We want to sell a small mecanum robot base to university labs and technical schools. Students drive it round a room from a laptop, build a map, and then send it to goals on its own. It has to go forwards, sideways and diagonally, and turn on the spot. Plan for 1,000 a year. It works in dry rooms on hard, level floors, and damp summer air shouldn't jam anything.

It has to fit our storage boxes, so stay within 300 mm long, 270 mm wide and 200 mm high. Keep it under 3 kg so a student can lift it with one hand. It should carry 1.5 kg of the lab's own gear, with plenty of places to screw that down with M3. I'd like about 0.3 m/s and a one-hour class on a charge. Floors have cables and door strips, so nothing except the wheels should hang lower than 20 mm.

Two things are settled because the course software is written for them. The laser scanner is 55 mm high and about 100 mm long, with a 70 mm turning head. It runs on 5 V at 2 W and stands on four posts with M2.5 threads: two 56 mm apart at the rear, two 40 mm apart in front, 70 mm between the pairs. It must see all the way round. The computer is an 85 x 56 mm board with M2.5 holes at 58 x 49 mm, and takes 5 V at up to 7 W. Parts and assembly should come to no more than 300 euros, with the scanner and computer included.

## Design

## What the floor does to the robot

At the limits, 3 kg of robot and 1.5 kg of payload weigh 44 N, or 11 N a wheel. Four wheels on a rigid frame never share evenly. In the worst case a diagonal pair carries everything, so I design each wheel for 22 N.

A mecanum roller pushes only along its own axle. With a friction coefficient of 0.8, that push reaches 0.8 x 22 = 18 N, of which 12 N acts sideways at the floor. This side load matters as much as the weight, because it acts far below the deck.

## Where everything sits

| Choice | Option | Result |
|---|---|---|
| Decks | One | Pack, two boards and scanner cover about 24,000 of 36,000 mm², leaving scraps for payload |
| | **Two, 45 mm apart** | Electronics inside, scanner and payload on top; 180 mm high |
| Battery | Under the lower deck | Weight sits lower, but a soft pack hangs over cables and door strips |
| | **On the lower deck** | Protected, and can be strapped down |
| Wheel diameter | 60 mm | Motor brackets only 17 mm off the floor: fails |
| | **80 mm** | 27 mm |
| Rollers a wheel | Six of the chosen size | Wheel drops 0.8 mm at each handover |
| | **Nine** | Less than 0.05 mm |
| Wheel mounting | Sprung or rocking | Keeps four wheels loaded, but adds pivots and cost |
| | **Rigid** | Simplest; even grip on level floors isn't shown |

Both decks are the same 3 mm aluminium plate, 150 mm wide and about 265 mm long. The lower one uses the bracket holes; on the upper one these take payload. Each weighs about 0.27 kg. In steel of that thickness the pair would add 1 kg and break the mass limit.

Payload and scanner together put 16 N on the upper deck. Taken at mid-span between posts 236 mm apart, with about 85 mm of metal left between the slots, that is roughly 7.5 MPa.

## Four motors, and which way up they go

Each wheel needs its own speed, so there are four 12 V gear motors with encoders, rated 100 rpm and 0.35 N m. At the pack's 11.1 V they turn at 92 rpm: 0.08 x 3.14 x 92 / 60 = 0.39 m/s.

Rated torque gives 0.35 / 0.04 = 8.8 N at the rim, or 12 N along the roller. That is more than an evenly loaded wheel can grip, so a stronger motor would only spin it.

The shaft lies 7 mm off the gearbox's centre. I put the gearbox above the shaft. The other way up, the bracket would be 13 mm from the floor.

The bracket is a 2 mm steel angle. At its bend, 22 N x 44 mm from the wheel, whose contact strays 10.5 mm off its middle, and 12.4 N x 70 mm from the floor make 1.8 N m, or 69 MPa in a 40 x 2 mm section. At the bracket's inner bolts the first arm grows to 76.5 mm, so the lower deck sees 2.6 N m, or 52 MPa if only the 33 mm left beside the two holes carry it.

A brass coupling takes 11 mm of the shaft and drives the hub through a 12 mm hexagon. The wheel overhangs the gearbox. Where the shaft's flat begins, 3 mm outside the boss, it sees 1.3 N m and about 73 MPa, reversed every turn; its fatigue life there must be worked out.

## A wheel that rolls like a disc

The roller axles lie at 45 degrees, 32.75 mm from the wheel's axis. The treads are barrels, 14.5 mm across in the middle and 11 mm at the ends. Each roller carries for 40 degrees of turn. In the last two degrees or so it runs on the tread's end edge.

The hub is two like halves back to back, each holding one end of every roller. There are left-hand and right-hand wheels, so two hub moulds make all eight halves. The lugs' tips lie on a 78 mm circle, 1 mm inside the rollers.

Each roller has 0.25 mm of play on a 2.5 mm axle and 0.8 mm of end play, which leaves the nylon core room to swell. If the whole 22 N sat at mid-span, the axle would see 22 x 36.4 / 4 = 200 N mm, or 130 MPa. The axles are rivets: 36 screws and lock nuts would cost more and could clamp the lugs together.

Seen from above, the top rollers form an X, with like wheels on each diagonal.

## Power for one class

I estimate a mean draw of 35 W. Nine tenths of an 11.1 V, 4 Ah pack is 40 Wh, which lasts 68 minutes. A 3 Ah pack would last 51.

The pack covers four bracket screws. They are sunk into an aluminium tray whose bent-up ends stop the pack lengthwise. A foam pad and a cable tie complete the mount.

The controller board, still bare in the model, is to carry the 5 V supply, a microcontroller and four motor bridges, each limited to 1.5 A. In a jam, that limits a wheel to about 0.35 x 1.5 / 0.7 = 0.75 N m, as the motor's rated current is 0.7 A. A hot bridge then loses 1.5² x 0.3 = 0.7 W, which four layers of heavy copper spread.

## What each piece is made of

| Piece | Per robot | Material | Process and what it asks |
|---|---|---|---|
| Deck | 2 | Aluminium 5052-H32 | Laser cut, anodised; plain clearance holes |
| Motor bracket | 4 | Steel S355 | Laser cut, one bend, painted; holes clear of the bend |
| Coupling | 4 | Brass C360 | Turned from hexagon bar, cross drilled, nickel plated |
| Hub half, left and right | 4 + 4 | ABS | Moulded; even walls and draft, slanted axle holes drilled afterwards |
| Roller core | 36 | PA6 | Moulded, bore formed from both ends |
| Roller tread | 36 | TPE | Moulded over the core, closing on its flanges |
| Roller axle | 36 | Steel C10C | Cold headed, zinc plated, tail rolled over in the wheel |
| Battery tray | 1 | Aluminium 5052-H32 | Cut, two bends, then countersunk |
| Battery pad | 1 | Foam | Die cut from adhesive strip |
| Controller board | 1 | FR4, four layers of 2 oz | Machine placed |

A year's 1,000 robots take 8,000 hub halves and 36,000 rollers, enough to justify moulds. Motors, battery, acetal roller washers, standoffs, cables and fasteners are bought, as are the given scanner and computer.

## Putting it together

1. Screw the hub halves together, then fit each roller with its two washers and rivet its axle. The riveter closes to a stop.
2. Fit posts, brackets and tray to the lower deck, then motors and couplings. The set screws are tightened now, because later a wheel's face stands only 2.5 mm from their axes.
3. Add pad, battery, tie, controller and computer.
4. Screw the scanner to the upper deck from below, then fit the deck to its posts.
5. Fit the wheels last, in the X pattern, each with one M4 screw.

## Against the brief

| Target | Verdict |
|---|---|
| 300 x 270 x 200 mm | Met: about 265 x 242 x 180 mm |
| Under 3 kg | Met: about 2.5 kg; motors 0.64, decks 0.54, pack 0.29, scanner 0.17, the rest about 0.85 |
| 1.5 kg payload | Decks (52 MPa of at least 130), brackets (69 of 355) and axles (130 of about 180) bear it; the hubs' plastic lugs and the gearbox bushes under the overhung wheels are to be tested, and the motor shafts' fatigue life worked out |
| M3 fixing places | Met: 34 holes and eight side slots stay free on the upper deck, though the scanner covers many of the central slots |
| 0.3 m/s | 0.39 m/s without load; to be tested with payload |
| One hour | 68 minutes at the estimated 35 W; to be tested. With all motors at rated torque (44 W) it is 54; an hour of that needs a 4.5 Ah pack |
| 20 mm clearance | Met: 27 mm under the brackets |
| All directions | Four independent wheels provide it; sideways accuracy to be tested |
| Scanner sees all round | Met: nothing else on the robot reaches its windows. Payload taller than about 39 mm will cast a shadow; the buyer must say whether any is, as the scanner can rise only 20 mm |
| Dry rooms, damp air | Open electronics suit dry rooms; the rollers have room to swell, but how they turn in damp air is to be tested |
| 300 euros | Not costed; parts and assembly must be priced before release. One deck pattern, like hub halves, riveted axles and rigid mounting serve it |

Some weak spots stay open. On an uneven floor a wheel can lose grip, and on a level one if the brackets' heights differ, so these need a tolerance. Sideways travel will drift, which the software must correct from the scanner. The wheel screw clamps bare ABS, which can creep, so it needs checking; a metal sleeve would relieve it. The main switch is small and sits between the decks; a larger one must go where a hand reaches it. The scanner's and motors' wires pass through unlined openings in the decks, which need edge strips.

design.py (build123d, millimetres) builds the pieces and their assembly, and ends with product, the parts list, where each made piece names the folder of its shop programs. Its other words: bodies: what moves as one, the first standing still; joins: how the copies of a body hold; joints: a tree, each at 0 in the pose drawn; couples: gears, screws, belts and cables; rolls: how it runs on the floor; cables: drawn only; order: each copy with the way it comes from, and how far; show: about six seconds of the product at work; along: threaded on before the wire is fixed; carries: the load of its use; yearly: how many are made in a year; spec: the ratings, loads, sizes and flows of such a product. Part 1 of 2:

FILE: design.py
"""Mecanum robot chassis: two like decks, four gear motors, four mecanum wheels, a lidar. The convex end is the front (+y)."""
from math import cos, radians, sin, sqrt, tan

from build123d import *


M25_CLEAR, M3_CLEAR, M4_CLEAR, M3_SUNK_HEAD_D = 2.9, 3.4, 4.5, 6.72
BUSH_PLAY = 0.06  # in the bought units

# Deck
DECK_T, DECK_W, WAIST_W = 3, 150, 140
NOSE_Y, SHOULDER_Y, TAIL_Y = 139, 109.5, -125.5
WAIST_Y, WAIST_RAMP = (26, -55), 7
BAY_W, BAY_MOUTH_Y, BAY_Y, TAIL_R, CORNER_R = 82, -122.5, -110, 80, 7
GRID_X, GRID_PITCH, GRID_ROWS = 43, 12, 31
SPARE_HOLE = (52, -117)
SIDE_SLOT_X, SIDE_SLOT_L, SIDE_SLOT_Y = 57.5, 13, (23.5, 2.5, -28.5, -52.5)
STAR_Y, STAR_HOLE_D = -13, 20
LONG_SLOTS = ((45, 44), (35, 35))  # x, length
CROSS_SLOT_OFF, CROSS_SLOT_L = 31, 44
RAY_AT, RAY_L, RAY_ANGLE = (26, 26), 34, 45
OVAL_L, OVAL_W = 29, 13
POST_L, POST_AT = 45, ((69, -114), (-69, -114), (45, 122), (-45, 122))

# Gear motor, 37 mm face: 6 mm D shaft 7 off centre, M3 threads on a 31 circle
WHEELBASE, MOTOR_FACE_X = 169, 68.5
GEARBOX_D, GEARBOX_L, CAN_D, CAN_L, END_CAP_L = 37, 22, 33, 18.5, 3.5
SHAFT_D, SHAFT_PLAY, SHAFT_FLAT, SHAFT_L, FLAT_L, SHAFT_OFF = 6, 0.03, 5.5, 21, 12, 7
MOTOR_BOSS_D, MOTOR_BOSS_H, MOTOR_RING, MOTOR_THREAD_L = 12, 6, 31, 3
ENCODER_GAP, ENCODER_L, MAGNET_D, PLUG_R, PLUG_ANGLE = 2, 9.5, 14, 11.5, -30
MOTOR_SCREWS = [(MOTOR_RING / 2 * cos(radians(a)), SHAFT_OFF + MOTOR_RING / 2 * sin(radians(a))) for a in (30, 150, 210, 330)]

# Motor bracket
BRACKET_T, BRACKET_R, BRACKET_W, BRACKET_FOOT, AXLE_DROP, BOSS_HOLE_D = 2, 2, 40, 36, 34, 12.5
BRACKET_BOLTS = [(x, y) for x in (GRID_X - GRID_PITCH / 2, GRID_X + 1.5 * GRID_PITCH) for y in (-GRID_ROWS / 2, GRID_ROWS / 2)]

# Coupling: 12 mm wheel hexagon
COUPLING_D, COUPLING_CHAMFER, SET_SCREW_D, SET_SCREW_L, SET_SCREW_Z = 11.8, 0.4, 3, 4, 4
SET_SCREW_ANGLES = (0, -90)  # one on the shaft's flat; both press the shaft into the bore's wall
COUPLING_L, HEX_AF, HEX_L, COUPLING_BORE_L, BORE_DRILL, BORE_RUNOUT = 22, 12, 8, 11.5, 5.8, 0.6

# Wheel
WHEEL_D, WHEEL_W, TRACK, ROLLERS, ROLLER_ANGLE = 80, 36, 206, 9, 45
TREAD_D, TREAD_END_D, TREAD_L = 14.5, 11, 32  # this barrel keeps the wheel's outline round
FLANGE_D, FLANGE_T = 9.5, 1
CORE_D, CORE_BORE = 6, 2.75
AXLE_D, AXLE_HOLE, AXLE_HEAD_D, AXLE_HEAD_H, AXLE_EDGE_R = 2.5, 2.6, 4.2, 0.8, 0.2  # a semi-tubular rivet
TAIL_BORE, TAIL_BORE_L, CLINCH_D, CLINCH_T = 1.7, 1.2, 3.8, 0.4  # its hollow tail, rolled over the inner lug
WASHER_D, WASHER_BORE, WASHER_T = 8, 2.7, 0.8
END_PLAY = 0.8  # leaves room for the nylon core to swell in damp air
HUB_WALL, HUB_DRAFT, TOOTH_TIP_D = 2.5, 3, 78
RIM_D = 60  # a millimetre clear of the rollers at both ends of their play
DRUM_D, DRUM_FLARE = 48, 11  # the dished middle
LUG_T, LUG_W, LUG_R, RAMP_ANGLE, RAMP_T, TOOTH_LAND = 4, 8, 3.5, 37, 1.8, 1
SOCKET_AF, SOCKET_BOSS_D, BOSS_H, RIB_T, PIN_DRAFT, ROOT_R = 12.15, 18, 10, 1.6, 0.6, 0.5
HUB_SCREW_R, HUB_SCREW_ANGLE, SCREW_BOSS_D, PILOT_D = 15.5, 30, 6.5, 2.3
PEG_D, PEG_H, PEG_PLAY, PEG_R, PEG_ANGLE = 4, 2.2, 0.15, 17, 120
ROLLER_R = (WHEEL_D - TREAD_D) / 2
CORE_L = TREAD_L + 2 * FLANGE_T
LUG_GAP = CORE_L + 2 * WASHER_T + END_PLAY
AXLE_GRIP = LUG_GAP + 2 * LUG_T
# side (x), end (y), hand of the rollers' helix, angle at which the wheel stands
CORNERS = {"rear left": (-1, -1, -1, -42), "rear right": (1, -1, 1, 135), "front left": (-1, 1, 1, 25), "front right": (1, 1, -1, 160)}

# Lidar
LIDAR_Y, LIDAR_D, LIDAR_H, CAP_H, BELT_Z, BELT_D = 2, 70, 55, 19, 33, 2
LIDAR_PLATE_Z, LIDAR_PLATE_T, LIDAR_BOARD_Z, LIDAR_POST_D = 26, 4.5, 9.5, 5.5
LIDAR_POSTS = ((28, -28), (-28, -28), (20, 42), (-20, 42))
LIDAR_MOTOR_Y, LIDAR_MOTOR_D, PULLEY_D = 48, 30, 24  # the belt lies 124 degrees round the pulley
SPINDLE_D, SPINDLE_L = 20, 12
CAP_SCREW_R, CAP_FACING, CAP_SCREW_SPREAD, CAP_BADGE_D = 28, 66, 134, 31
LIDAR_PLUG = (28, -15)
LIDAR_PLATE_TOP = LIDAR_PLATE_Z + LIDAR_PLATE_T
TURNTABLE_D = LIDAR_D - 1
LIDAR_TURN = 360 * TURNTABLE_D / PULLEY_D  # the pulley's angle for one turn of the head

# Battery, its tray and its strap
BATTERY_L, BATTERY_W, BATTERY_H, BATTERY_R, BATTERY_Y = 138, 40, 24, 2, -65
TRAY_T, TRAY_W, TRAY_H, TRAY_R, TRAY_Y, TRAY_PLAY, TRAY_SINK_D = 3, 32, 18, 4, -62.5, 3, 7
PAD_L, PAD_T, PAD_R = 130, 3, 3  # foam
BALANCE_L, BALANCE_W, BALANCE_H, BALANCE_X, BALANCE_Y = 7.5, 12.5, 4, -55, -74  # JST XH plug, four pins, folded back onto the pack
TRAY_L = BATTERY_L + TRAY_PLAY + 2 * TRAY_T
TRAY_BOLTS = [(side * x, y - WHEELBASE / 2) for side in (-1, 1) for x, y in BRACKET_BOLTS if y > 0]
TIE_W, TIE_T, TIE_X, TIE_TAIL = 3.6, 1.2, 6, 22

# Electronics between the decks
BOARD_T, SPACER_L = 1.6, 10
BOARD_L, BOARD_W, BOARD_X, BOARD_Y, BOARD_R, BOARD_HOLE = 126, 68, -4, -2.5, 3, 3.2  # its switch reaches the deck's left edge
BOARD_HOLES = [(BOARD_X + side * (BOARD_L / 2 - 5), y) for side in (-1, 1) for y in SIDE_SLOT_Y[::2]]
MOTOR_SOCKETS = {"rear left": (36, -32), "rear right": (12, -32), "front left": (12, 27), "front right": (36, 27)}
LIDAR_SOCKET, COMPUTER_SOCKET, BATTERY_SOCKET = (-16, -32), (-18, 27), (-52, 12)
PH_PITCH, XH_PITCH, XT30_PITCH, HEADER_PITCH = 2, 2.5, 5, 2.54
COMPUTER_L, COMPUTER_W, COMPUTER_AT = 85, 56, (-10, 66.5)
COMPUTER_HOLES = [(x, COMPUTER_AT[1] + y) for x in (-29, 29) for y in (-24.5, 24.5)]  # 58 x 49, M2.5
HEADER_Y, HEADER_H = COMPUTER_AT[1] - 24.5, 8.5

# Levels
AXLE_Z = WHEEL_D / 2
LOWER_Z = AXLE_Z + AXLE_DROP
FLOOR_Z = LOWER_Z + DECK_T
UPPER_Z = FLOOR_Z + POST_L
TOP_Z = UPPER_Z + DECK_T
BOARD_Z = FLOOR_Z + SPACER_L
BATTERY_Z = FLOOR_Z + TRAY_T + PAD_T
BATTERY_TOP = BATTERY_Z + BATTERY_H
COUPLING_X = TRACK / 2 - HUB_WALL - COUPLING_L

UP = (Align.CENTER, Align.CENTER, Align.MIN)
DOWN = (Align.CENTER, Align.CENTER, Align.MAX)


def both_sides(*points):
    return [(side * x, y) for x, y in points for side in (1, -1)]


def make_deck():
    edge, waist = DECK_W / 2, WAIST_W / 2
    with BuildPart() as deck:
        with BuildSketch() as plan:
            with BuildLine():
                side = [(edge, SHOULDER_Y), (edge, WAIST_Y[0] + WAIST_RAMP), (waist, WAIST_Y[0]),
                        (waist, WAIST_Y[1]), (edge, WAIST_Y[1] - WAIST_RAMP), (edge, TAIL_Y)]
                Polyline(side)
                RadiusArc(side[-1], (BAY_W / 2, BAY_MOUTH_Y), TAIL_R)
                mirror(about=Plane.YZ)
                ThreePointArc((-edge, SHOULDER_Y), (0, NOSE_Y), side[0])
                ThreePointArc((-BAY_W / 2, BAY_MOUTH_Y), (0, BAY_Y), (BAY_W / 2, BAY_MOUTH_Y))
            make_face()
            fillet(plan.vertices().filter_by_position(Axis.Y, TAIL_Y + 1, SHOULDER_Y + 1), DECK_T / 2)
            fillet(plan.vertices().sort_by(Axis.Y)[:2], CORNER_R)
        extrude(amount=DECK_T)
        with BuildSketch():
            with Locations(both_sides((GRID_X, WHEELBASE / 2), (GRID_X, -WHEELBASE / 2))):
                with GridLocations(GRID_PITCH, GRID_ROWS, 4, 2):
                    Circle(M3_CLEAR / 2)
            with Locations(*POST_AT, *both_sides(SPARE_HOLE)):
                Circle(M3_CLEAR / 2)
            with Locations(*COMPUTER_HOLES, *[(x, LIDAR_Y + y) for x, y in LIDAR_POSTS]):
                Circle(M25_CLEAR / 2)
            with Locations(both_sides(*[(SIDE_SLOT_X, y) for y in SIDE_SLOT_Y])):
                SlotOverall(SIDE_SLOT_L, M3_CLEAR)
            with Locations((0, -WHEELBASE / 2), (0, WHEELBASE / 2)):  # cable openings
                SlotOverall(OVAL_L, OVAL_W)
            with Locations((0, STAR_Y)):  # star of payload slots
                Circle(STAR_HOLE_D / 2)
                with GridLocations(0, 2 * CROSS_SLOT_OFF, 1, 2):
                    SlotOverall(CROSS_SLOT_L, M3_CLEAR)
                for x, length in LONG_SLOTS:
                    with GridLocations(2 * x, 0, 2, 1):
                        SlotOverall(length, M3_CLEAR, rotation=90)
                for sx, sy in both_sides((1, 1), (1, -1)):
                    with Locations((sx * RAY_AT[0], sy * RAY_AT[1])):
                        SlotOverall(RAY_L, M3_CLEAR, rotation=sx * sy * RAY_ANGLE)
        extrude(amount=DECK_T, mode=Mode.SUBTRACT)
    return deck.part


def make_bracket():
    """Origin on the shaft's axis in the motor's seat; y is up, z points to the wheel."""
    with BuildPart() as bracket:
        with BuildSketch(Plane.ZY) as section:
            Polygon((0, SHAFT_OFF), (BRACKET_T, SHAFT_OFF), (BRACKET_T, AXLE_DROP), (-BRACKET_FOOT, AXLE_DROP),
                    (-BRACKET_FOOT, AXLE_DROP - BRACKET_T), (0, AXLE_DROP - BRACKET_T), align=None)
            fillet(section.vertices().sort_by_distance((BRACKET_T, AXLE_DROP))[0], BRACKET_R + BRACKET_T)
            fillet(section.vertices().sort_by_distance((0, AXLE_DROP - BRACKET_T))[0], BRACKET_R)
        extrude(amount=BRACKET_W / 2, both=True)
        fillet(bracket.edges().filter_by(Axis.Y).group_by(Axis.Z)[0], BRACKET_R)
        with Locations((0, SHAFT_OFF)):
            Cylinder(BRACKET_W / 2, BRACKET_T, align=UP)
        Hole(BOSS_HOLE_D / 2)
        with Locations(MOTOR_SCREWS):
            Hole(M3_CLEAR / 2)
        with Locations([Pos(y, AXLE_DROP, x - MOTOR_FACE_X) * Rot(X=-90) for x, y in BRACKET_BOLTS]):
            Hole(M3_CLEAR / 2, BRACKET_T)
    return bracket.part


def set_screw_place(angle, r):
    """On a set screw's axis, r from the coupling's; z points outward."""
    return Rot(Z=angle) * Pos(r, 0, SET_SCREW_Z) * Rot(Y=90)


def make_coupling():
    with BuildPart() as coupling:
        Cylinder(COUPLING_D / 2, COUPLING_L - HEX_L, align=UP)
        with BuildSketch(Plane.XY.offset(COUPLING_L - HEX_L)):
            RegularPolygon(HEX_AF / 2, 6, major_radius=False)
        extrude(amount=HEX_L)
        chamfer(coupling.edges().group_by(Axis.Z)[0], COUPLING_CHAMFER)
        with Locations((0, 0, COUPLING_L)):  # lead-in on the hexagon's corners
            Cone(HEX_AF / 2 - COUPLING_CHAMFER + COUPLING_L, HEX_AF / 2 - COUPLING_CHAMFER, COUPLING_L, align=DOWN, mode=Mode.INTERSECT)
        with Locations(Rot(X=180)):  # reamed for a 6 mm shaft
            CounterSinkHole(SHAFT_D / 2, SHAFT_D / 2 + COUPLING_CHAMFER, COUPLING_BORE_L, 90)
        with Locations((0, 0, COUPLING_BORE_L)):
            Cylinder(BORE_DRILL / 2, BORE_RUNOUT, align=UP, mode=Mode.SUBTRACT)
            with Locations((0, 0, BORE_RUNOUT)):
                Cone(BORE_DRILL / 2, 0, 0.3 * BORE_DRILL, align=UP, mode=Mode.SUBTRACT)
        Hole(2)  # M4, wheel screw
        with Locations([set_screw_place(angle, COUPLING_D / 2) for angle in SET_SCREW_ANGLES]):
            Hole(SET_SCREW_D / 2, COUPLING_D / 2)  # M3
    return coupling.part


def flared(d, top_z, angle, mode):
    """A cone from the wheel's middle plane up to top_z, where it is d across; it widens upward."""
    Cone(d / 2 - top_z * tan(radians(angle)), d / 2, top_z, align=UP, mode=mode)


def tooth_prism(lug, ramp):
    """The vee of one tooth, its two flanks moved inward by lug and ramp, drawn out along the radius."""
    tilt, slope = radians(ROLLER_ANGLE), radians(RAMP_ANGLE)
    along, across, rise = Vector(sin(tilt), cos(tilt)), Vector(cos(tilt), -sin(tilt)), Vector(cos(slope), sin(slope))
    tip = along * LUG_GAP / 2 + across * LUG_W / 2 + (rise * lug - across * ramp) / rise.dot(along)
    height = WHEEL_W / 2 + HUB_WALL - tip.Y
    with BuildPart() as prism:
        with BuildSketch(Plane.YZ.offset(DRUM_D / 4)):
            Polygon(tip, tip + rise * height / rise.Y, tip + across * height / across.Y, align=None)
        extrude(amount=WHEEL_D / 2)
    return prism.part


def hub_form():
    """The roller side of a right-hand hub half, still solid: drum, rim and teeth."""
    face = WHEEL_W / 2
    with BuildPart() as tooth:
        add(tooth_prism(0, 0))
        flared(TOOTH_TIP_D + 2 * HUB_WALL * tan(radians(HUB_DRAFT)), face + HUB_WALL, HUB_DRAFT, Mode.INTERSECT)
        crown = tooth.faces().filter_by(GeomType.CONE)[0]
        fillet(crown.edges().sort_by(Axis.Y)[-1], LUG_R)
        split(bisect_by=Plane.XY.offset(face), keep=Keep.BOTTOM)
        span = tooth.part.bounding_box()
        with Locations((0, span.center().Y)):  # blunts the two feather edges
            Box(2 * WHEEL_D, span.size.Y - 2 * TOOTH_LAND, 2 * WHEEL_W, mode=Mode.INTERSECT)
    with BuildPart() as form:
        flared(DRUM_D + 2 * face * tan(radians(DRUM_FLARE)), face, DRUM_FLARE, Mode.ADD)
        with BuildSketch(Plane.XY.offset(face)):
            Circle(RIM_D / 2)
        extrude(amount=-HUB_WALL, taper=HUB_DRAFT)
        with PolarLocations(0, ROLLERS):
            add(tooth.part)
    return form.part


def make_hub_half(hand, drilled=True):
    """z = 0 is the wheel's middle plane. Two like halves go back to back, each one's peg in the other's hole."""
    face, flare, floor = WHEEL_W / 2, tan(radians(DRUM_FLARE)), Plane.XY.offset(HUB_WALL)
    with BuildPart() as pocket:  # cores out a tooth, and lets the axle in
        add(tooth_prism(LUG_T, RAMP_T))
        fillet(pocket.edges().sort_by(Axis.Z)[0], ROOT_R)
        flared(DRUM_D + 2 * (face + HUB_WALL) * flare, face + HUB_WALL, -HUB_DRAFT, Mode.SUBTRACT)
    with BuildPart() as dish:
        flared(DRUM_D - 2 * HUB_WALL + 2 * face * flare, face, DRUM_FLARE, Mode.ADD)
        split(bisect_by=floor)
        fillet(dish.edges().group_by(Axis.Z)[0], HUB_WALL / 2)
    with BuildPart() as hub:
        add(hub_form())
        add(dish.part, mode=Mode.SUBTRACT)
        with PolarLocations(0, ROLLERS):
            add(pocket.part, mode=Mode.SUBTRACT)
        with BuildSketch(floor):
            Circle(SOCKET_BOSS_D / 2)
            with PolarLocations(HUB_SCREW_R, 3, HUB_SCREW_ANGLE):
                Circle(SCREW_BOSS_D / 2)
                Rectangle(DRUM_D - 2 * HUB_SCREW_R, RIB_T)
        extrude(amount=BOSS_H - HUB_WALL, taper=1)
        with BuildSketch(floor):  # takes a 12 mm wheel hexagon
            RegularPolygon(SOCKET_AF / 2, 6, major_radius=False)
        extrude(amount=BOSS_H, taper=-PIN_DRAFT, mode=Mode.SUBTRACT)
        with PolarLocations(HUB_SCREW_R, 3, HUB_SCREW_ANGLE):
            Cone(PILOT_D / 2, PILOT_D / 2 + BOSS_H * tan(radians(PIN_DRAFT)), BOSS_H, align=UP, mode=Mode.SUBTRACT)
        with PolarLocations(HUB_SCREW_R, 3, -HUB_SCREW_ANGLE):
            Hole(M3_CLEAR / 2)
        with PolarLocations(PEG_R, 1, -PEG_ANGLE):
            Hole((PEG_D + PEG_PLAY) / 2)
        with PolarLocations(PEG_R, 1, PEG_ANGLE):
            Cylinder(PEG_D / 2, PEG_H, align=DOWN)
        chamfer(hub.edges().group_by(Axis.Z)[0], 0.4)
        if drilled:
            Hole(M4_CLEAR / 2)
            with Locations([roller_place(1, k) * Pos(Z=LUG_GAP / 2 + LUG_T / 2) for k in range(ROLLERS)]):
                Cylinder(AXLE_HOLE / 2, LUG_T + 1, mode=Mode.SUBTRACT)
    return hub.part if hand > 0 else hub.part.mirror(Plane.XZ)


def roller_place(hand, k):
    """Roller k in its wheel: z along its axle, x away from the wheel's axis."""
    return Rot(Z=360 / ROLLERS * k) * Pos(X=ROLLER_R) * Rot(X=-hand * ROLLER_ANGLE)


def make_roller_core():
    with BuildPart() as core:
        Cylinder(CORE_D / 2, CORE_L)
        with Locations([(0, 0, end * (CORE_L - FLANGE_T) / 2) for end in (1, -1)]):
            Cylinder(FLANGE_D / 2, FLANGE_T)
        Hole(CORE_BORE / 2)
    return core.part


def make_roller_tread():
    with BuildPart() as tread:
        with BuildSketch(Plane.XZ):
            with BuildLine():
                barrel = ThreePointArc((TREAD_END_D / 2, -TREAD_L / 2), (TREAD_D / 2, 0), (TREAD_END_D / 2, TREAD_L / 2))
                Polyline(barrel @ 1, (CORE_D / 2, TREAD_L / 2), (CORE_D / 2, -TREAD_L / 2), barrel @ 0)
            make_face()
        revolve()
    return tread.part


def make_roller_axle():
    """It slides in until its head meets the outer lug. The riveter closes to a stop, so the lugs aren't drawn together."""
    with BuildPart() as axle:
        Cylinder(AXLE_D / 2, AXLE_GRIP)
        with Locations((0, 0, AXLE_GRIP / 2)):
            Cylinder(AXLE_HEAD_D / 2, AXLE_HEAD_H, align=UP)
        with Locations((0, 0, -AXLE_GRIP / 2)):
            Cylinder(CLINCH_D / 2, CLINCH_T, align=DOWN)
        rims = axle.edges().filter_by(GeomType.CIRCLE).group_by(Axis.Z)
        fillet(rims[0] + rims[-1], AXLE_EDGE_R)
        with Locations((0, 0, -AXLE_GRIP / 2)):
            Cylinder(TAIL_BORE / 2, 2 * TAIL_BORE_L, mode=Mode.SUBTRACT)
    return axle.part


def make_battery_tray():
    """It lies under the bracket screws that the pack covers, which are sunk in it; its ends stop the pack lengthwise."""
    with BuildPart() as tray:
        with BuildSketch(Plane.XZ.offset(-TRAY_Y)) as section:
            Rectangle(TRAY_L, TRAY_H, align=(Align.CENTER, Align.MIN))
            fillet(section.vertices().group_by(Axis.Y)[0], TRAY_R + TRAY_T)
            with Locations((0, TRAY_T + TRAY_H)):
                RectangleRounded(TRAY_L - 2 * TRAY_T, 2 * TRAY_H, TRAY_R, mode=Mode.SUBTRACT)
        extrude(amount=TRAY_W / 2, both=True)
        fillet(tray.edges().filter_by(Axis.X).group_by(Axis.Z)[-1], TRAY_R)
        with Locations([(*p, TRAY_T) for p in TRAY_BOLTS]):
            CounterSinkHole(M3_CLEAR / 2, TRAY_SINK_D / 2, TRAY_T, 90)
    return tray.part


def make_battery_pad():
    with BuildPart() as pad:
        with BuildSketch():
            RectangleRounded(PAD_L, TRAY_W, PAD_R)
        extrude(amount=PAD_T)
    return pad.part


def make_controller():
    with BuildPart() as board:
        with BuildSketch():
            with Locations((BOARD_X, BOARD_Y)):
                RectangleRounded(BOARD_L, BOARD_W, BOARD_R)
        extrude(amount=BOARD_T)
        with Locations(BOARD_HOLES):
            Hole(BOARD_HOLE / 2)
    return board.part


# Bought units

def make_gear_motor():
    with BuildPart() as motor:
        with Locations((0, SHAFT_OFF)):
            Cylinder(GEARBOX_D / 2, GEARBOX_L, align=DOWN)
            Cylinder(CAN_D / 2, GEARBOX_L + CAN_L, align=DOWN)
            with PolarLocations(MOTOR_RING / 2, 6, 30):
                Hole(1.5, 2 * MOTOR_THREAD_L)
        Cylinder(MOTOR_BOSS_D / 2, MOTOR_BOSS_H, align=UP)
        Cylinder((SHAFT_D + BUSH_PLAY) / 2, 2 * MOTOR_BOSS_H, mode=Mode.SUBTRACT)
        with Locations((0, SHAFT_OFF, -GEARBOX_L - CAN_L)):  # notches where the can is staked to its end cap
            with PolarLocations(CAN_D / 2, 2, PLUG_ANGLE):
                Box(2, 2, 3, align=UP, mode=Mode.SUBTRACT)
    return motor.part


def make_motor_end_cap():
    with BuildPart() as cap:
        with Locations((0, SHAFT_OFF, -GEARBOX_L - CAN_L)):
            Cylinder(CAN_D / 2, END_CAP_L, align=DOWN)
            Cylinder(MAGNET_D / 2, END_CAP_L + ENCODER_L, align=DOWN)  # the encoder's magnet, which turns with the armature
    return cap.part

def make_motor_encoder():
    """The encoder's board with its six-pin socket."""
    with BuildPart() as encoder:
        with Locations((0, SHAFT_OFF, -GEARBOX_L - CAN_L - END_CAP_L - ENCODER_GAP)):
            Cylinder(CAN_D / 2, BOARD_T, align=DOWN)
            Hole(MAGNET_D / 2)
            with PolarLocations(PLUG_R, 1, PLUG_ANGLE):
                Box(4.5, 14, ENCODER_L - ENCODER_GAP, align=DOWN)
    return encoder.part


def make_motor_shaft():
    with BuildPart() as shaft:
        with Locations((0, 0, SHAFT_L)):
            Cylinder((SHAFT_D - SHAFT_PLAY) / 2, SHAFT_L + MOTOR_BOSS_H - BUSH_PLAY, align=DOWN)
        chamfer(shaft.edges().group_by(Axis.Z)[-1], 0.5)
        with Locations((SHAFT_FLAT, 0, SHAFT_L)):
            Box(SHAFT_D, SHAFT_D, FLAT_L, align=DOWN, mode=Mode.SUBTRACT)
    return shaft.part


def lidar_outline(margin):
    (x, y), (nose_x, nose_y) = LIDAR_POSTS[0], LIDAR_POSTS[2]
    r, nose = LIDAR_D / 2, LIDAR_MOTOR_Y + LIDAR_MOTOR_D / 2
    with BuildSketch() as outline:
        with BuildLine():
            side = [(nose_x + margin, nose_y + margin), (r, 0), (x + margin, y - margin)]
            Polyline(side)
            mirror(about=Plane.YZ)
            ThreePointArc(side[-1], (0, -r), (-x - margin, y - margin))
            ThreePointArc(side[0], (0, nose + 1), (-nose_x - margin, nose_y + margin))
        make_face()
        fillet(outline.vertices(), margin)
    return outline.sketch


def make_lidar_base():
    with BuildPart() as base:
        with BuildSketch(Plane.XY.offset(LIDAR_PLATE_Z)):
            add(lidar_outline(3.5))
        extrude(amount=LIDAR_PLATE_T)
        with Locations((0, 0, LIDAR_PLATE_Z)):
            Cylinder(SPINDLE_D, LIDAR_PLATE_Z - LIDAR_BOARD_Z - BOARD_T, align=DOWN)  # bearing and coil housing
            with Locations((0, LIDAR_MOTOR_Y)):
                Cylinder(LIDAR_MOTOR_D / 2, 13, align=DOWN)
        with Locations(LIDAR_POSTS):
            Cylinder(LIDAR_POST_D / 2, LIDAR_PLATE_Z, align=UP)
            Cylinder(1.25, 7, align=UP, mode=Mode.SUBTRACT)
        with Locations((0, 0, LIDAR_PLATE_TOP)):
            Hole((SPINDLE_D + BUSH_PLAY) / 2, SPINDLE_L + BUSH_PLAY)
            with Locations((0, LIDAR_MOTOR_Y)):
                Hole(1 + BUSH_PLAY / 2, SPINDLE_L + BUSH_PLAY)
            with Locations(LIDAR_POSTS):
                CounterBoreHole(1.25, 2.5, 1.5, 7)
    return base.part


def make_lidar_board():
    with BuildPart() as board:
        with BuildSketch(Plane.XY.offset(LIDAR_BOARD_Z)):
            add(lidar_outline(4.5))
        extrude(amount=BOARD_T)
        with Locations(LIDAR_POSTS):
            Hole(LIDAR_POST_D / 2)
        with Locations((0, 0, LIDAR_BOARD_Z + BOARD_T)):
            with Locations(LIDAR_PLUG):
                Box(5, 16, 5, align=UP)
            with Locations((0, -31)):
                Box(13, 3, 1.5, align=UP)  # service socket
            with Locations((-21.5, -18), (-18.5, -18), (-15, -18)):
                Box(1.6, 3.2, 1.2, align=UP)  # capacitors
    return board.part


def make_lidar_head():
    cap_z = LIDAR_H - CAP_H
    with BuildPart() as head:
        with Locations((0, 0, LIDAR_H)):
            Cylinder(LIDAR_D / 2, CAP_H, align=DOWN)
            fillet(head.edges().group_by(Axis.Z)[-1], 1)
            Hole(CAP_BADGE_D / 2, 0.3)
            with Locations([Rot(Z=CAP_FACING + k * CAP_SCREW_SPREAD) * Pos(X=CAP_SCREW_R) for k in (-1, 0, 1)]):
                Hole(2.6, 12)
        with Locations((0, 0, cap_z)):
            Cylinder(TURNTABLE_D / 2, cap_z - BELT_Z + 2, align=DOWN)  # turntable
            Cylinder(SPINDLE_D / 2, cap_z - LIDAR_PLATE_TOP + SPINDLE_L, align=DOWN)
        with Locations((0, 0, BELT_Z)):
            Torus(TURNTABLE_D / 2, BELT_D / 2, mode=Mode.SUBTRACT)
        with Locations(Pos(Z=cap_z + CAP_H / 2) * Rot(Z=CAP_FACING) * Pos(X=LIDAR_D / 2) * Rot(Y=90)):
            for y, d in ((-13, 8), (13, 12)):  # windows of laser and lens
                with Locations((0, y)):
                    Hole(d / 2, 9)
    return head.part


def make_lidar_pulley():
    with BuildPart() as pulley:
        Cylinder(PULLEY_D / 2, 4)
        Torus(PULLEY_D / 2, BELT_D / 2, mode=Mode.SUBTRACT)
        Cylinder(1, BELT_Z - LIDAR_PLATE_TOP + SPINDLE_L, align=DOWN)
    return pulley.part


def make_lidar_belt():
    big, small = TURNTABLE_D / 2, PULLEY_D / 2
    s = (big - small) / LIDAR_MOTOR_Y
    c = sqrt(1 - s * s)
    with BuildPart() as belt:
        with BuildLine() as path:
            rear = ThreePointArc((-big * c, big * s), (0, -big), (big * c, big * s))
            front = ThreePointArc((small * c, LIDAR_MOTOR_Y + small * s), (0, LIDAR_MOTOR_Y + small), (-small * c, LIDAR_MOTOR_Y + small * s))
            Line(rear @ 1, front @ 0)
            Line(front @ 1, rear @ 0)
        with BuildSketch(Plane(rear @ 0, z_dir=rear % 0)):
            Circle(BELT_D / 2)
        sweep(path=path.wire())
    return belt.part


def make_battery():
    """It is charged in the switched-off robot: the plug of its balance lead is drawn out at the left side to a three-cell balance charger."""
    with BuildPart() as battery:
        Box(BATTERY_L, BATTERY_W, BATTERY_H, align=UP)
        fillet(battery.edges(), BATTERY_R)
        with Locations([(0, side * BATTERY_W / 2, k * BATTERY_H / 3) for side in (1, -1) for k in (1, 2)]):
            Cylinder(0.6, BATTERY_L, rotation=(0, 90, 0), mode=Mode.SUBTRACT)  # the three cells show through the film
        with Locations((BALANCE_X, BALANCE_Y - BATTERY_Y, BATTERY_H)):
            Box(BALANCE_L, BALANCE_W, BALANCE_H, align=UP)  # the balance plug, drawn in one with the pack
    return battery.part


def make_battery_tie():
    """Drawn round the pack and the strip of deck between the cable opening and the cross slot."""
    with BuildSketch() as bundle:
        with Locations((BATTERY_Y, BATTERY_Z + BATTERY_H / 2)):
            RectangleRounded(BATTERY_W, BATTERY_H, BATTERY_R)
        low = BATTERY_Z + BATTERY_R
        Polygon((BATTERY_Y - BATTERY_W / 2, low), (BATTERY_Y - BATTERY_W / 2, BATTERY_Z), ((OVAL_W - WHEELBASE) / 2, LOWER_Z),
                (STAR_Y - CROSS_SLOT_OFF - M3_CLEAR / 2, LOWER_Z), (BATTERY_Y + BATTERY_W / 2, low), align=None)
    with BuildPart() as tie:
        with BuildSketch(Plane.YZ):
            add(bundle.sketch)
            offset(amount=TIE_T)
            add(bundle.sketch, mode=Mode.SUBTRACT)
        extrude(amount=TIE_W / 2, both=True)
        with Locations((0, BATTERY_Y - BATTERY_W / 2 - 2.3, low)):
            Box(6.2, 4.6, 6.4)  # head
            with Locations(Pos(1, -1.5) * Rot(12, 12)):
                Box(TIE_W, TIE_T, TIE_TAIL, align=UP)
    return tie.part


def make_computer():
    with BuildPart() as computer:
        with BuildSketch():
            with Locations(COMPUTER_AT):
                RectangleRounded(COMPUTER_L, COMPUTER_W, 3)
        extrude(amount=BOARD_T)
        with Locations(COMPUTER_HOLES):
            Hole(1.35)
        with Locations((0, HEADER_Y, BOARD_T)):
            Box(51, 5, HEADER_H, align=UP)  # 40-pin header
        with Locations((*COMPUTER_AT, BOARD_T)):
            with Locations((13, -3)):
                Box(15, 15, 8, align=UP)  # processor and its heat sink
            with Locations([(7 - COMPUTER_L / 2, y) for y in (-18, 1, 19)]):
                Box(18, 14.5, 15, align=UP)  # USB and network sockets
            with Locations([(x, COMPUTER_W / 2 - 2.5) for x in (3, 16.5, 31)]):
                Box(8, 7.5, 3, align=UP)  # screen and power sockets, facing the open nose
    return computer.part


# Standard parts

def make_standoff(thread, across_flats, length):
    with BuildPart() as standoff:
        with BuildSketch():
            RegularPolygon(across_flats / 2, 6, major_radius=False, rotation=30)
        extrude(amount=length)
        with Locations((0, 0, 0), (0, 0, length)):
            Cylinder(thread / 2, 16, mode=Mode.SUBTRACT)
    return standoff.part


def make_screw(d, length, head_d, head_h, key):
    with BuildPart() as screw:
        Cylinder(head_d / 2, head_h, align=UP)
        chamfer(screw.edges().group_by(Axis.Z)[-1], d / 10)
        Cylinder(d / 2, length, align=DOWN)
        with BuildSketch(Plane.XY.offset(head_h)):
            RegularPolygon(key / 2, 6, major_radius=False)
        extrude(amount=-head_h / 2, mode=Mode.SUBTRACT)
    return screw.part


def make_button_screw():
    with BuildPart() as screw:
        Cylinder(2.85, 1.65, align=UP)
        fillet(screw.edges().group_by(Axis.Z)[-1], 1.4)
        Cylinder(1.5, 5, align=DOWN)
        with BuildSketch(Plane.XY.offset(1.65)):
            RegularPolygon(1, 6, major_radius=False)
        extrude(amount=-1, mode=Mode.SUBTRACT)
    return screw.part


def make_sunk_screw(length):
    with BuildPart() as screw:
        Cone(1.5, M3_SUNK_HEAD_D / 2, M3_SUNK_HEAD_D / 2 - 1.5, align=DOWN)
        Cylinder(1.5, length, align=DOWN)
        with BuildSketch():
            RegularPolygon(1, 6, major_radius=False)
        extrude(amount=-1.1, mode=Mode.SUBTRACT)
    return screw.part


def make_pan_screw(d, length, head_d, head_h):
    with BuildPart() as screw:
        Cylinder(head_d / 2, head_h, align=UP)
        fillet(screw.edges().group_by(Axis.Z)[-1], head_h / 2)
        Cylinder(d / 2, length, align=DOWN)
        with Locations([Pos(Z=head_h) * Rot(Z=a) for a in (0, 90)]):
            Box(d, d / 4, head_h, mode=Mode.SUBTRACT)
    return screw.part


def make_set_screw():
    with BuildPart() as screw:
        Cylinder(SET_SCREW_D / 2, SET_SCREW_L, align=DOWN)
        chamfer(screw.edges().group_by(Axis.Z)[0], 0.5)
        with BuildSketch():
            RegularPolygon(0.75, 6, major_radius=False)
        extrude(amount=-1.5, mode=Mode.SUBTRACT)
    return screw.part


def make_lock_nut():
    with BuildPart() as nut:
        with BuildSketch():
            RegularPolygon(2.75, 6, major_radius=False)
        extrude(amount=2.4)
        Cylinder(2.6, 4, align=UP)
        Hole(1.5)
    return nut.part


def make_washer(bore, d, t):
    with BuildPart() as washer:
        Cylinder(d / 2, t, align=UP)
        Hole(bore / 2)
    return washer.part


# Places. At each corner z points outward along the wheel's axis and y is up.
FLIP = Rot(X=180)
LIDAR = Pos(0, LIDAR_Y, TOP_Z)
SEATS = [Plane((side * MOTOR_FACE_X, end * WHEELBASE / 2, AXLE_Z), (0, side, 0), (side, 0, 0)).location for side, end, _, _ in CORNERS.values()]
SHAFTS = [seat * Rot(Z=corner[3]) for seat, corner in zip(SEATS, CORNERS.values())]
COUPLINGS = [shaft * Pos(Z=COUPLING_X - MOTOR_FACE_X) for shaft in SHAFTS]
WHEELS = [(shaft * Pos(Z=TRACK / 2 - MOTOR_FACE_X), corner[2]) for shaft, corner in zip(SHAFTS, CORNERS.values())]
ROLLER_PLACES = [wheel * roller_place(hand, k) for wheel, hand in WHEELS for k in range(ROLLERS)]
BOLTS = [(side * x, end * WHEELBASE / 2 + y) for side, end, _, _ in CORNERS.values() for x, y in BRACKET_BOLTS]
SET_SCREWS = [set_screw_place(angle, r + SET_SCREW_L) for angle, r in zip(SET_SCREW_ANGLES, (SHAFT_FLAT - SHAFT_D / 2, (SHAFT_D - SHAFT_PLAY) / 2))]

if __name__ == "__main__":
    deck, bracket, coupling = make_deck(), make_bracket(), make_coupling()
    left_half, right_half, core, tread = make_hub_half(-1), make_hub_half(1), make_roller_core(), make_roller_tread()
    motor, end_cap, encoder, shaft, axle = make_gear_motor(), make_motor_end_cap(), make_motor_encoder(), make_motor_shaft(), make_roller_axle()
    post, spacer, small_spacer = make_standoff(3, 5.5, POST_L), make_standoff(3, 5.5, SPACER_L), make_standoff(2.5, 5, SPACER_L)
    m3x5, m3x8, m3x10 = make_button_screw(), make_screw(3, 8, 5.5, 3, 2.5), make_screw(3, 10, 5.5, 3, 2.5)
    m25x6, m25x8, m4x12 = make_screw(2.5, 6, 4.5, 2.5, 2), make_screw(2.5, 8, 4.5, 2.5, 2), make_screw(4, 12, 7, 4, 3)
    hub_screw, lidar_screw = make_pan_screw(2.9, 9.5, 5.5, 2.4), make_pan_screw(2.5, 5, 4.6, 1.8)
    set_screw, tray_screw, nut = make_set_screw(), make_sunk_screw(14), make_lock_nut()
    thrust_washer, m4_washer = make_washer(WASHER_BORE, WASHER_D, WASHER_T), make_washer(4.3, 9, 0.8)
    assembly = Compound(children=[
        *[Pos(Z=z) * deck for z in (LOWER_Z, UPPER_Z)],  # Deck
        *[Pos(*p, FLOOR_Z) * post for p in POST_AT],  # Deck post
        *[Pos(*p, LOWER_Z) * FLIP * m3x8 for p in (*POST_AT, *BOARD_HOLES)],  # Deck screw, thread lock
        *[Pos(*p, TOP_Z) * m3x8 for p in POST_AT],  # Deck screw, thread lock
        *[seat * bracket for seat in SEATS],  # Motor bracket
        *[Pos(*p, FLOOR_Z) * m3x10 for p in BOLTS if p not in TRAY_BOLTS],  # Bracket screw
        *[Pos(*p, FLOOR_Z + TRAY_T - (TRAY_SINK_D - M3_SUNK_HEAD_D) / 2) * tray_screw for p in TRAY_BOLTS],  # Tray screw
        *[Pos(*p, LOWER_Z - BRACKET_T) * FLIP * nut for p in BOLTS],  # Bracket nut
        *[seat * motor for seat in SEATS],  # Gear motor
        *[seat * end_cap for seat in SEATS],  # Motor end cap
        *[seat * encoder for seat in SEATS],  # Motor encoder
        *[place * shaft for place in SHAFTS],  # Motor shaft
        *[seat * Pos(*p, BRACKET_T) * m3x5 for seat in SEATS for p in MOTOR_SCREWS],  # Motor screw, thread lock
        *[place * coupling for place in COUPLINGS],  # Coupling
        *[place * screw * set_screw for place in COUPLINGS for screw in SET_SCREWS],  # Set screw, thread lock
        *[wheel * turn * left_half for wheel, hand in WHEELS if hand < 0 for turn in (FLIP, Pos())],  # Left hub half
        *[wheel * turn * right_half for wheel, hand in WHEELS if hand > 0 for turn in (FLIP, Pos())],  # Right hub half
        *[wheel * Rot(Z=120 * k - hand * HUB_SCREW_ANGLE) * Pos(HUB_SCREW_R, 0, HUB_WALL) * hub_screw for wheel, hand in WHEELS for k in range(3)],  # Hub screw
        *[place * core for place in ROLLER_PLACES],  # Roller core
        *[place * tread for place in ROLLER_PLACES],  # Roller tread
        *[place * turn * Pos(Z=LUG_GAP / 2 - WASHER_T) * thrust_washer for place in ROLLER_PLACES for turn in (FLIP, Pos())],  # Roller washer
        *[place * axle for place in ROLLER_PLACES],  # Roller axle
        *[wheel * Pos(Z=HUB_WALL) * m4_washer for wheel, _ in WHEELS],  # Wheel washer
        *[wheel * Pos(Z=HUB_WALL + 0.8) * m4x12 for wheel, _ in WHEELS],  # Wheel screw, nylon patch
        LIDAR * make_lidar_base(),  # Lidar base-1
        LIDAR * make_lidar_board(),  # Lidar board-1
        LIDAR * make_lidar_head(),  # Lidar head-1
        LIDAR * Pos(0, LIDAR_MOTOR_Y, BELT_Z) * make_lidar_pulley(),  # Lidar pulley-1
        LIDAR * Pos(Z=BELT_Z) * make_lidar_belt(),  # Lidar belt-1
        *[LIDAR * Pos(*p, LIDAR_PLATE_TOP - 1.5) * lidar_screw for p in LIDAR_POSTS],  # Lidar post screw
        *[LIDAR * Pos(*p, -DECK_T) * FLIP * m25x8 for p in LIDAR_POSTS],  # Lidar screw, nylon patch
        Pos(Z=FLOOR_Z) * make_battery_tray(),  # Battery tray-1
        Pos(0, TRAY_Y, FLOOR_Z + TRAY_T) * make_battery_pad(),  # Battery pad-1
        Pos(0, BATTERY_Y, BATTERY_Z) * make_battery(),  # Battery-1
        Pos(X=TIE_X) * make_battery_tie(),  # Battery tie-1
        *[Pos(*p, FLOOR_Z) * spacer for p in BOARD_HOLES],  # Controller standoff
        Pos(Z=BOARD_Z) * make_controller(),  # Controller board-1
        *[Pos(*p, BOARD_Z + BOARD_T) * m3x5 for p in BOARD_HOLES],  # Controller screw, thread lock
        *[Pos(*p, FLOOR_Z) * small_spacer for p in COMPUTER_HOLES],  # Computer standoff
        Pos(Z=BOARD_Z) * make_computer(),  # Computer-1
        *[Pos(*p, LOWER_Z) * FLIP * m25x6 for p in COMPUTER_HOLES],  # Computer screw, thread lock
        *[Pos(*p, BOARD_Z + BOARD_T) * m25x6 for p in COMPUTER_HOLES],  # Computer screw, thread lock
    ])


def copies(piece, first, count=1):
    """Names of count copies of a piece, counted from 0."""
    return [f"{piece}-{first + k + 1}" for k in range(count)]


def way(place, x=0, y=0, z=0):
    """A direction of a place, in the product's frame."""
    return list((place * Pos(x, y, z)).position - place.position)


def threads(d, pitch, *spans):
    return [{"male": False, "d": d, "pitch": pitch, "from": start, "to": end} for start, end in spans]


def standoff(d, pitch, across_flats, length, material, finish, grams):
    depth = min(8, length / 2)
    return {"bought": f"hexagon standoff M{d} x {length}, female-female, {across_flats} across flats, {material}", "material": material, "finish": finish,
            "grams": grams, "threads": threads(d, pitch, ([0, 0, 0], [0, 0, depth]), ([0, 0, length], [0, 0, length - depth]))}


MOTOR = "gear motor 37 mm, can 22 long, 12 V, 100 rpm, 0.35 N m, encoder"
SCANNER = "360 degree lidar scanner, 5 V 2 W, 12 m, class 1, with its motor and belt"
pieces = {
    "Deck": {"folder": "deck", "material": "aluminium 5052-H32", "finish": "#48484e anodised aluminium"},
    "Motor bracket": {"folder": "bracket", "material": "structural steel S355", "finish": "black paint"},
    "Coupling": {"folder": "coupling", "material": "brass C360", "finish": "nickel",
                 "threads": threads(4, 0.7, ([0, 0, COUPLING_L], [0, 0, COUPLING_BORE_L + 1]))
                 + threads(SET_SCREW_D, 0.5, *[[list(set_screw_place(angle, d / 2).position) for d in (COUPLING_D, SHAFT_D)] for angle in SET_SCREW_ANGLES])},
    "Left hub half": {"folder": "hub_left", "material": "ABS", "finish": "#141416 plastic"},
    "Right hub half": {"folder": "hub_right", "material": "ABS", "finish": "#141416 plastic"},
    "Roller core": {"folder": "roller_core", "material": "PA6", "finish": "white plastic"},
    "Roller tread": {"folder": "roller_tread", "material": "TPE", "finish": "#2c2c30 rubber"},
    "Roller axle": {"folder": "roller_axle", "material": "cold-heading steel C10C", "finish": "zinc steel", "set": True},
    "Battery tray": {"folder": "battery_tray", "material": "aluminium 5052-H32", "finish": "#1c1c1e anodised aluminium"},
    "Battery pad": {"folder": "battery_pad", "material": "foam", "finish": "black foam"},
    "Controller board": {"folder": "controller", "material": "FR4", "finish": "#a8201c plastic"},
    "Gear motor": {"bought": MOTOR, "material": "steel", "finish": "zinc steel", "grams": 140,
                   "threads": threads(3, 0.5, *[([*p, 0], [*p, -MOTOR_THREAD_L]) for p in MOTOR_SCREWS])},
    "Motor end cap": {"bought": MOTOR, "material": "PA6-GF30", "finish": "#202022 plastic", "grams": 8},
    "Motor encoder": {"bought": MOTOR, "material": "FR4", "finish": "#c4c2b0 plastic", "grams": 4},
    "Motor shaft": {"bought": MOTOR, "material": "steel", "finish": "steel", "grams": 7},
    "Lidar base": {"bought": SCANNER, "material": "ABS", "finish": "#242428 plastic", "grams": 85,
                   "threads": threads(2.5, 0.45, *[([*p, 0], [*p, 6]) for p in LIDAR_POSTS])},
    "Lidar board": {"bought": SCANNER, "material": "FR4", "finish": "#4a4534 plastic", "grams": 22},
    "Lidar head": {"bought": SCANNER, "material": "ABS", "finish": "#3c3c42 plastic", "grams": 58},
    "Lidar pulley": {"bought": SCANNER, "material": "acetal (POM)", "finish": "black plastic", "grams": 1},
    "Lidar belt": {"bought": SCANNER, "material": "rubber", "finish": "black rubber", "grams": 1},
    "Lidar post screw": {"bought": SCANNER, "material": "steel", "finish": "zinc steel", "grams": 0.4},
    "Battery": {"bought": "lithium polymer battery pack 3S, 11.1 V, 4000 mAh, with protection board and thermistor, XT30 lead and balance lead",
                "material": "PVC", "finish": "#c9c5cf plastic", "grams": 290},
    "Battery tie": {"bought": "cable tie 3.6 x 200, nylon, 180 N", "material": "pa66", "finish": "white plastic", "grams": 1, "flexible": True},
    "Computer": {"bought": "single-board computer 85 x 56, 5 V 7 W, with heat sink", "material": "FR4", "finish": "#1f6b3a plastic", "grams": 50},
    "Deck post": standoff(3, 0.5, 5.5, POST_L, "aluminium", "#1c1c1e anodised aluminium", 3),
    "Controller standoff": standoff(3, 0.5, 5.5, SPACER_L, "brass", "brass", 1.7),
    "Computer standoff": standoff(2.5, 0.45, 5, SPACER_L, "brass", "brass", 1.4),
    "Roller washer": {"bought": "plastic washer M2.5, DIN 9021, 2.7 x 8 x 0.8, acetal", "material": "acetal (POM)", "finish": "white plastic", "grams": 0.05},
    "Deck screw, thread lock": {"bought": "ISO4762 M3x8", "finish": "stainless steel"},
    "Bracket screw": {"bought": "ISO4762 M3x10", "finish": "stainless steel"},
    "Tray screw": {"bought": "ISO10642 M3x14", "finish": "stainless steel"},
    "Bracket nut": {"bought": "ISO10511 M3"},
    "Motor screw, thread lock": {"bought": "ISO7380 M3x5", "finish": "stainless steel"},
    "Controller screw, thread lock": {"bought": "ISO7380 M3x5", "finish": "stainless steel"},
    "Computer screw, thread lock": {"bought": "ISO4762 M2.5x6", "finish": "stainless steel"},
    "Lidar screw, nylon patch": {"bought": "ISO4762 M2.5x8", "finish": "stainless steel"},
    "Set screw, thread lock": {"bought": "ISO4026 M3x4"},
    "Hub screw": {"bought": "TAPPING 2.9x9.5"},
    "Wheel washer": {"bought": "ISO7089 M4"},
    "Wheel screw, nylon patch": {"bought": "ISO4762 M4x12", "finish": "stainless steel"},  # 0.4 N m over the patch's drag; liquid thread lock would crack the ABS
}


# What moves, and the order of assembly
ABOVE, BELOW = [0, 0, 1], [0, 0, -1]
LIDAR_UNIT = ["Lidar base-1", "Lidar board-1", "Lidar head-1", "Lidar pulley-1", "Lidar belt-1", *copies("Lidar post screw", 0, 4)]

def put(names, source, travel=30):
    return {"put": names, "from": source, "travel": travel}


bodies = {"frame": ["Deck-1"], "lidar head": ["Lidar head-1"], "lidar pulley": ["Lidar pulley-1"]}
joints = [{"name": "lidar pulley", "type": "hinge", "on": "frame", "moves": "lidar pulley", "at": [0, LIDAR_Y + LIDAR_MOTOR_Y, TOP_Z + BELT_Z], "axis": ABOVE},
          {"name": "lidar head", "type": "hinge", "on": "frame", "moves": "lidar head", "at": [0, LIDAR_Y, TOP_Z + BELT_Z], "axis": ABOVE}]
joins = [["Battery pad-1", "Battery tray-1", "glue"], ["Battery tie-1", "Battery-1", "tie"], ["Battery tie-1", "Deck-1", "tie"]]
tyres, build_wheels, fit_drives, fit_wheels = [], [], [], []
for i, (corner, (side, end, hand, _)) in enumerate(CORNERS.items()):
    wheel, out = f"{corner} wheel", [side, 0, 0]
    halves = copies("Left hub half" if hand < 0 else "Right hub half", 2 * (i // 2), 2)
    # The roller washers are loose on their axles, and are counted with the wheel
    bodies[wheel] = [*copies("Motor shaft", i), *copies("Coupling", i), *copies("Set screw, thread lock", 2 * i, 2), *halves, *copies("Hub screw", 3 * i, 3),
                     *copies("Roller axle", ROLLERS * i, ROLLERS), *copies("Roller washer", 2 * ROLLERS * i, 2 * ROLLERS),
                     *copies("Wheel washer", i), *copies("Wheel screw, nylon patch", i)]
    joints.append({"name": wheel, "type": "hinge", "on": "frame", "moves": wheel, "at": list(WHEELS[i][0].position), "axis": [-1, 0, 0]})
    tyres.append([wheel, *copies("Roller tread", ROLLERS * i, ROLLERS)])
    steps = [{"put": halves[:1]}, put(halves[1:], out), put(copies("Hub screw", 3 * i, 3), out)]
    for n in range(ROLLERS * i, ROLLERS * (i + 1)):
        place, roller, parts = ROLLER_PLACES[n], f"roller {n + 1}", copies("Roller core", n) + copies("Roller tread", n)
        bodies[roller] = parts
        joints.append({"name": roller, "type": "hinge", "on": wheel, "moves": roller, "at": list(place.position), "axis": way(place, z=1)})
        joins += [[*parts[::-1], "overmould"], [f"Roller axle-{n + 1}", halves[0], "stake"]]
        build_wheels.append({"group": roller, "steps": [{"put": parts[:1]}, put(parts[1:], way(place, z=1), CORE_L)]})
        steps += [put([f"@{roller}"], way(place, x=1), 20), put(copies("Roller washer", 2 * n, 2), way(place, x=1), 20), put(copies("Roller axle", n), way(place, z=1), AXLE_GRIP + 5)]
    build_wheels.append({"group": wheel, "steps": steps})
    fit_drives += [{"put": [f"{part}-{i + 1}" for part in ("Gear motor", "Motor end cap", "Motor encoder", "Motor shaft")], "path": [[-side * (SHAFT_L + 1), 0, 0], [0, 0, -50]]},
                   put(copies("Motor screw, thread lock", 4 * i, 4), out), put(copies("Coupling", i), out),
                   *[put(copies("Set screw, thread lock", 2 * i + k), way(COUPLINGS[i] * screw, z=1), 10) for k, screw in enumerate(SET_SCREWS)]]
    fit_wheels += [put([f"@{wheel}"], out), put(copies("Wheel washer", i), out), put(copies("Wheel screw, nylon patch", i), out, 40)]

order = [*build_wheels, {"put": ["Deck-1"]},
         put(copies("Deck post", 0, 4) + copies("Computer standoff", 0, 4), ABOVE),
         put(copies("Deck screw, thread lock", 0, 4) + copies("Computer screw, thread lock", 0, 4), BELOW),
         put(copies("Motor bracket", 0, 4), BELOW), put(["Battery tray-1"], ABOVE),
         put(copies("Bracket screw", 0, 12) + copies("Tray screw", 0, 4), ABOVE), put(copies("Bracket nut", 0, 16), BELOW, 55),
         *fit_drives,
         put(["Battery pad-1"], ABOVE), put(["Battery-1"], ABOVE, 50), {"put": ["Battery tie-1"], "in_place": "tied"},
         # The controller brings its standoffs, which so find their places in the deck's slots
         {"group": "controller", "steps": [{"put": ["Controller board-1"]}, put(copies("Controller standoff", 0, 4), BELOW),
                                           put(copies("Controller screw, thread lock", 0, 4), ABOVE)]},
         put(["@controller"], ABOVE, 50), put(copies("Deck screw, thread lock", 4, 4), BELOW),
         put(["Computer-1"], ABOVE, 50), put(copies("Computer screw, thread lock", 4, 4), ABOVE),
         {"group": "top", "steps": [{"put": ["Deck-2"]}, put(LIDAR_UNIT, ABOVE), put(copies("Lidar screw, nylon patch", 0, 4), BELOW)]},
         put(["@top"], ABOVE), put(copies("Deck screw, thread lock", 8, 4), ABOVE), *fit_wheels]

# Cables, drawn without their plugs
PAD_Z, OVER_Z = BOARD_Z + BOARD_T, BATTERY_TOP + 2
ALONG_X, ALONG_Y, UPRIGHT = (1.3, 0, 0), (0, 1.3, 0), (0, 0, 1.3)


def wires(finishes, d, stations):
    """Wires side by side. Each station is a middle, the step from wire to wire and, at both ends, their direction."""
    return [{"d": d, "finish": finish, "through": [["frame", list(Vector(middle) + Vector(step) * (k - (len(finishes) - 1) / 2)), *map(list, heading)]
                                                   for middle, step, *heading in stations]} for k, finish in enumerate(finishes)]


def ribbon(finishes, d, start, route, socket, pitch):
    """From a unit's plug to a socket of the controller."""
    return wires(finishes, d, [start, *route, ((*socket, PAD_Z + 12), pitch), ((*socket, PAD_Z), pitch, BELOW)])


MOTOR_ROUTES = {
    "rear left": [((-8, -95, 38), (-0.4, -0.6, 1.1)), ((-1, -93, 47), (-1.1, -0.4, 0.4)), ((-6, -89, 66), (-1.3, 0, 0)), ((-9, -88.5, 78), (-1.3, 0, 0)),
                  ((-11, -91, 88), (-0.9, -0.9, 0.3)), ((-2, -98, 88), (-0.4, -1.2, 0)), ((14, -110, 85), (-0.3, -1.1, 0.6)), ((30, -118, 86), (0, -0.9, 0.9)),
                  ((46, -112, 94), (-0.7, 0, 1.1)), ((51, -98, 104), (-1.2, 0, 0.5)), ((49, -83, OVER_Z + 1), (-1.3, 0, 0)), ((40, -46, OVER_Z), (-1.3, 0, 0))],
    "rear right": [((7, -76, 41), (-0.4, 0.6, 1.1)), ((1, -82, 54), (1.1, 0.4, 0.4)), ((0, -89, 68), ALONG_X), ((-1, -89, 77), ALONG_X),
                   ((-8, -95, 80), (0.3, -1.2, 0.3)), ((-28, -94, 83), (0, -0.5, 1.2)), ((-50, -93, 86), UPRIGHT), ((-56, -99, 88), UPRIGHT),
                   ((-45, -108, 86), (0.3, 0.3, 1.2)), ((-29, -115, 85), (0, 1, 0.8)), ((-12, -111, 93), (-0.8, 0.6, 0.8)), ((-5, -98, 104), (-1.3, 0, 0)),
                   ((-5, -83, OVER_Z + 1), (-1.3, 0, 0)), ((-4, -62, OVER_Z), (-1.3, 0, 0)), ((8, -44, OVER_Z + 1), (-1.3, 0, 0))],
    "front left": [((-8, 76, 43), (-0.6, -0.5, 1)), ((-5, 84, 60), (-1.3, 0, 0)), ((-5, 85, 76), (-1.3, 0, 0)), ((-3, 74, 82), (-1.3, 0, 0)),
                   ((6, 44, 81), (-1.3, 0, 0)), ((9, 35, 87), (-1.3, 0, 0)), ((11, 35, 101), ALONG_Y), ((12, 30, 106), ALONG_X)],
    "front right": [((8, 93, 43), (0.6, 0.5, 1)), ((5, 86, 60), ALONG_X), ((5, 85, 76), ALONG_X), ((8, 74, 82), ALONG_X),
                    ((18, 44, 81), ALONG_X), ((20, 35, 87), ALONG_X), ((27, 35, 101), ALONG_X), ((35, 30, 106), ALONG_X)],
}
cables = []
for seat, (corner, (side, end, _, _)) in zip(SEATS, CORNERS.items()):
    plug = seat * Pos(0, SHAFT_OFF, -GEARBOX_L - CAN_L - END_CAP_L - ENCODER_L) * Rot(Z=PLUG_ANGLE) * Pos(X=PLUG_R)
    cables += ribbon(["#e4e2ee plastic", "#e6cfdc plastic"] * 3, 1.3, (plug.position, way(plug, y=PH_PITCH), way(plug, z=-1)),
                     MOTOR_ROUTES[corner], MOTOR_SOCKETS[corner], (end * PH_PITCH, 0, 0))
cables += ribbon(["white plastic"] * 7, 1.2, ((LIDAR_PLUG[0] + 2.5, LIDAR_Y + LIDAR_PLUG[1], TOP_Z + LIDAR_BOARD_Z + 4), (0, PH_PITCH, 0), (1, 0, 0)),
                 [((37, -22, TOP_Z + 11), (0.7, 0.6, 0.7)), ((36, -43, TOP_Z + 6), (0.9, 0, 0.8)), ((27, -65, TOP_Z + 6), (0.9, -0.6, 0.5)),
                  ((13, -80, TOP_Z + 4), (0.7, -0.9, 0.3)), ((6, -84, UPPER_Z), (1.1, -0.5, 0)), ((1, -76, OVER_Z + 7), (1.2, 0, 0)), ((-13, -46, OVER_Z + 4), (1.2, 0, 0))],
                 LIDAR_SOCKET, (PH_PITCH, 0, 0))
cables += ribbon([f"{colour} plastic" for colour in ("red", "red", "black", "white", "white", "white", "black")], 1.6,  # the header's even pins, 2 to 14
                 ((6.5 * HEADER_PITCH, HEADER_Y - HEADER_PITCH / 2, PAD_Z + HEADER_H), (-HEADER_PITCH, 0, 0), ABOVE),
                 [((13, 42, OVER_Z + 3), (-1.8, 0.8, 0)), ((-1, 36, OVER_Z + 8), (-1.4, 1.4, 0)), ((-15, 28, OVER_Z + 2), (-1.8, 0.8, 0))], COMPUTER_SOCKET, (-XH_PITCH, 0, 0))
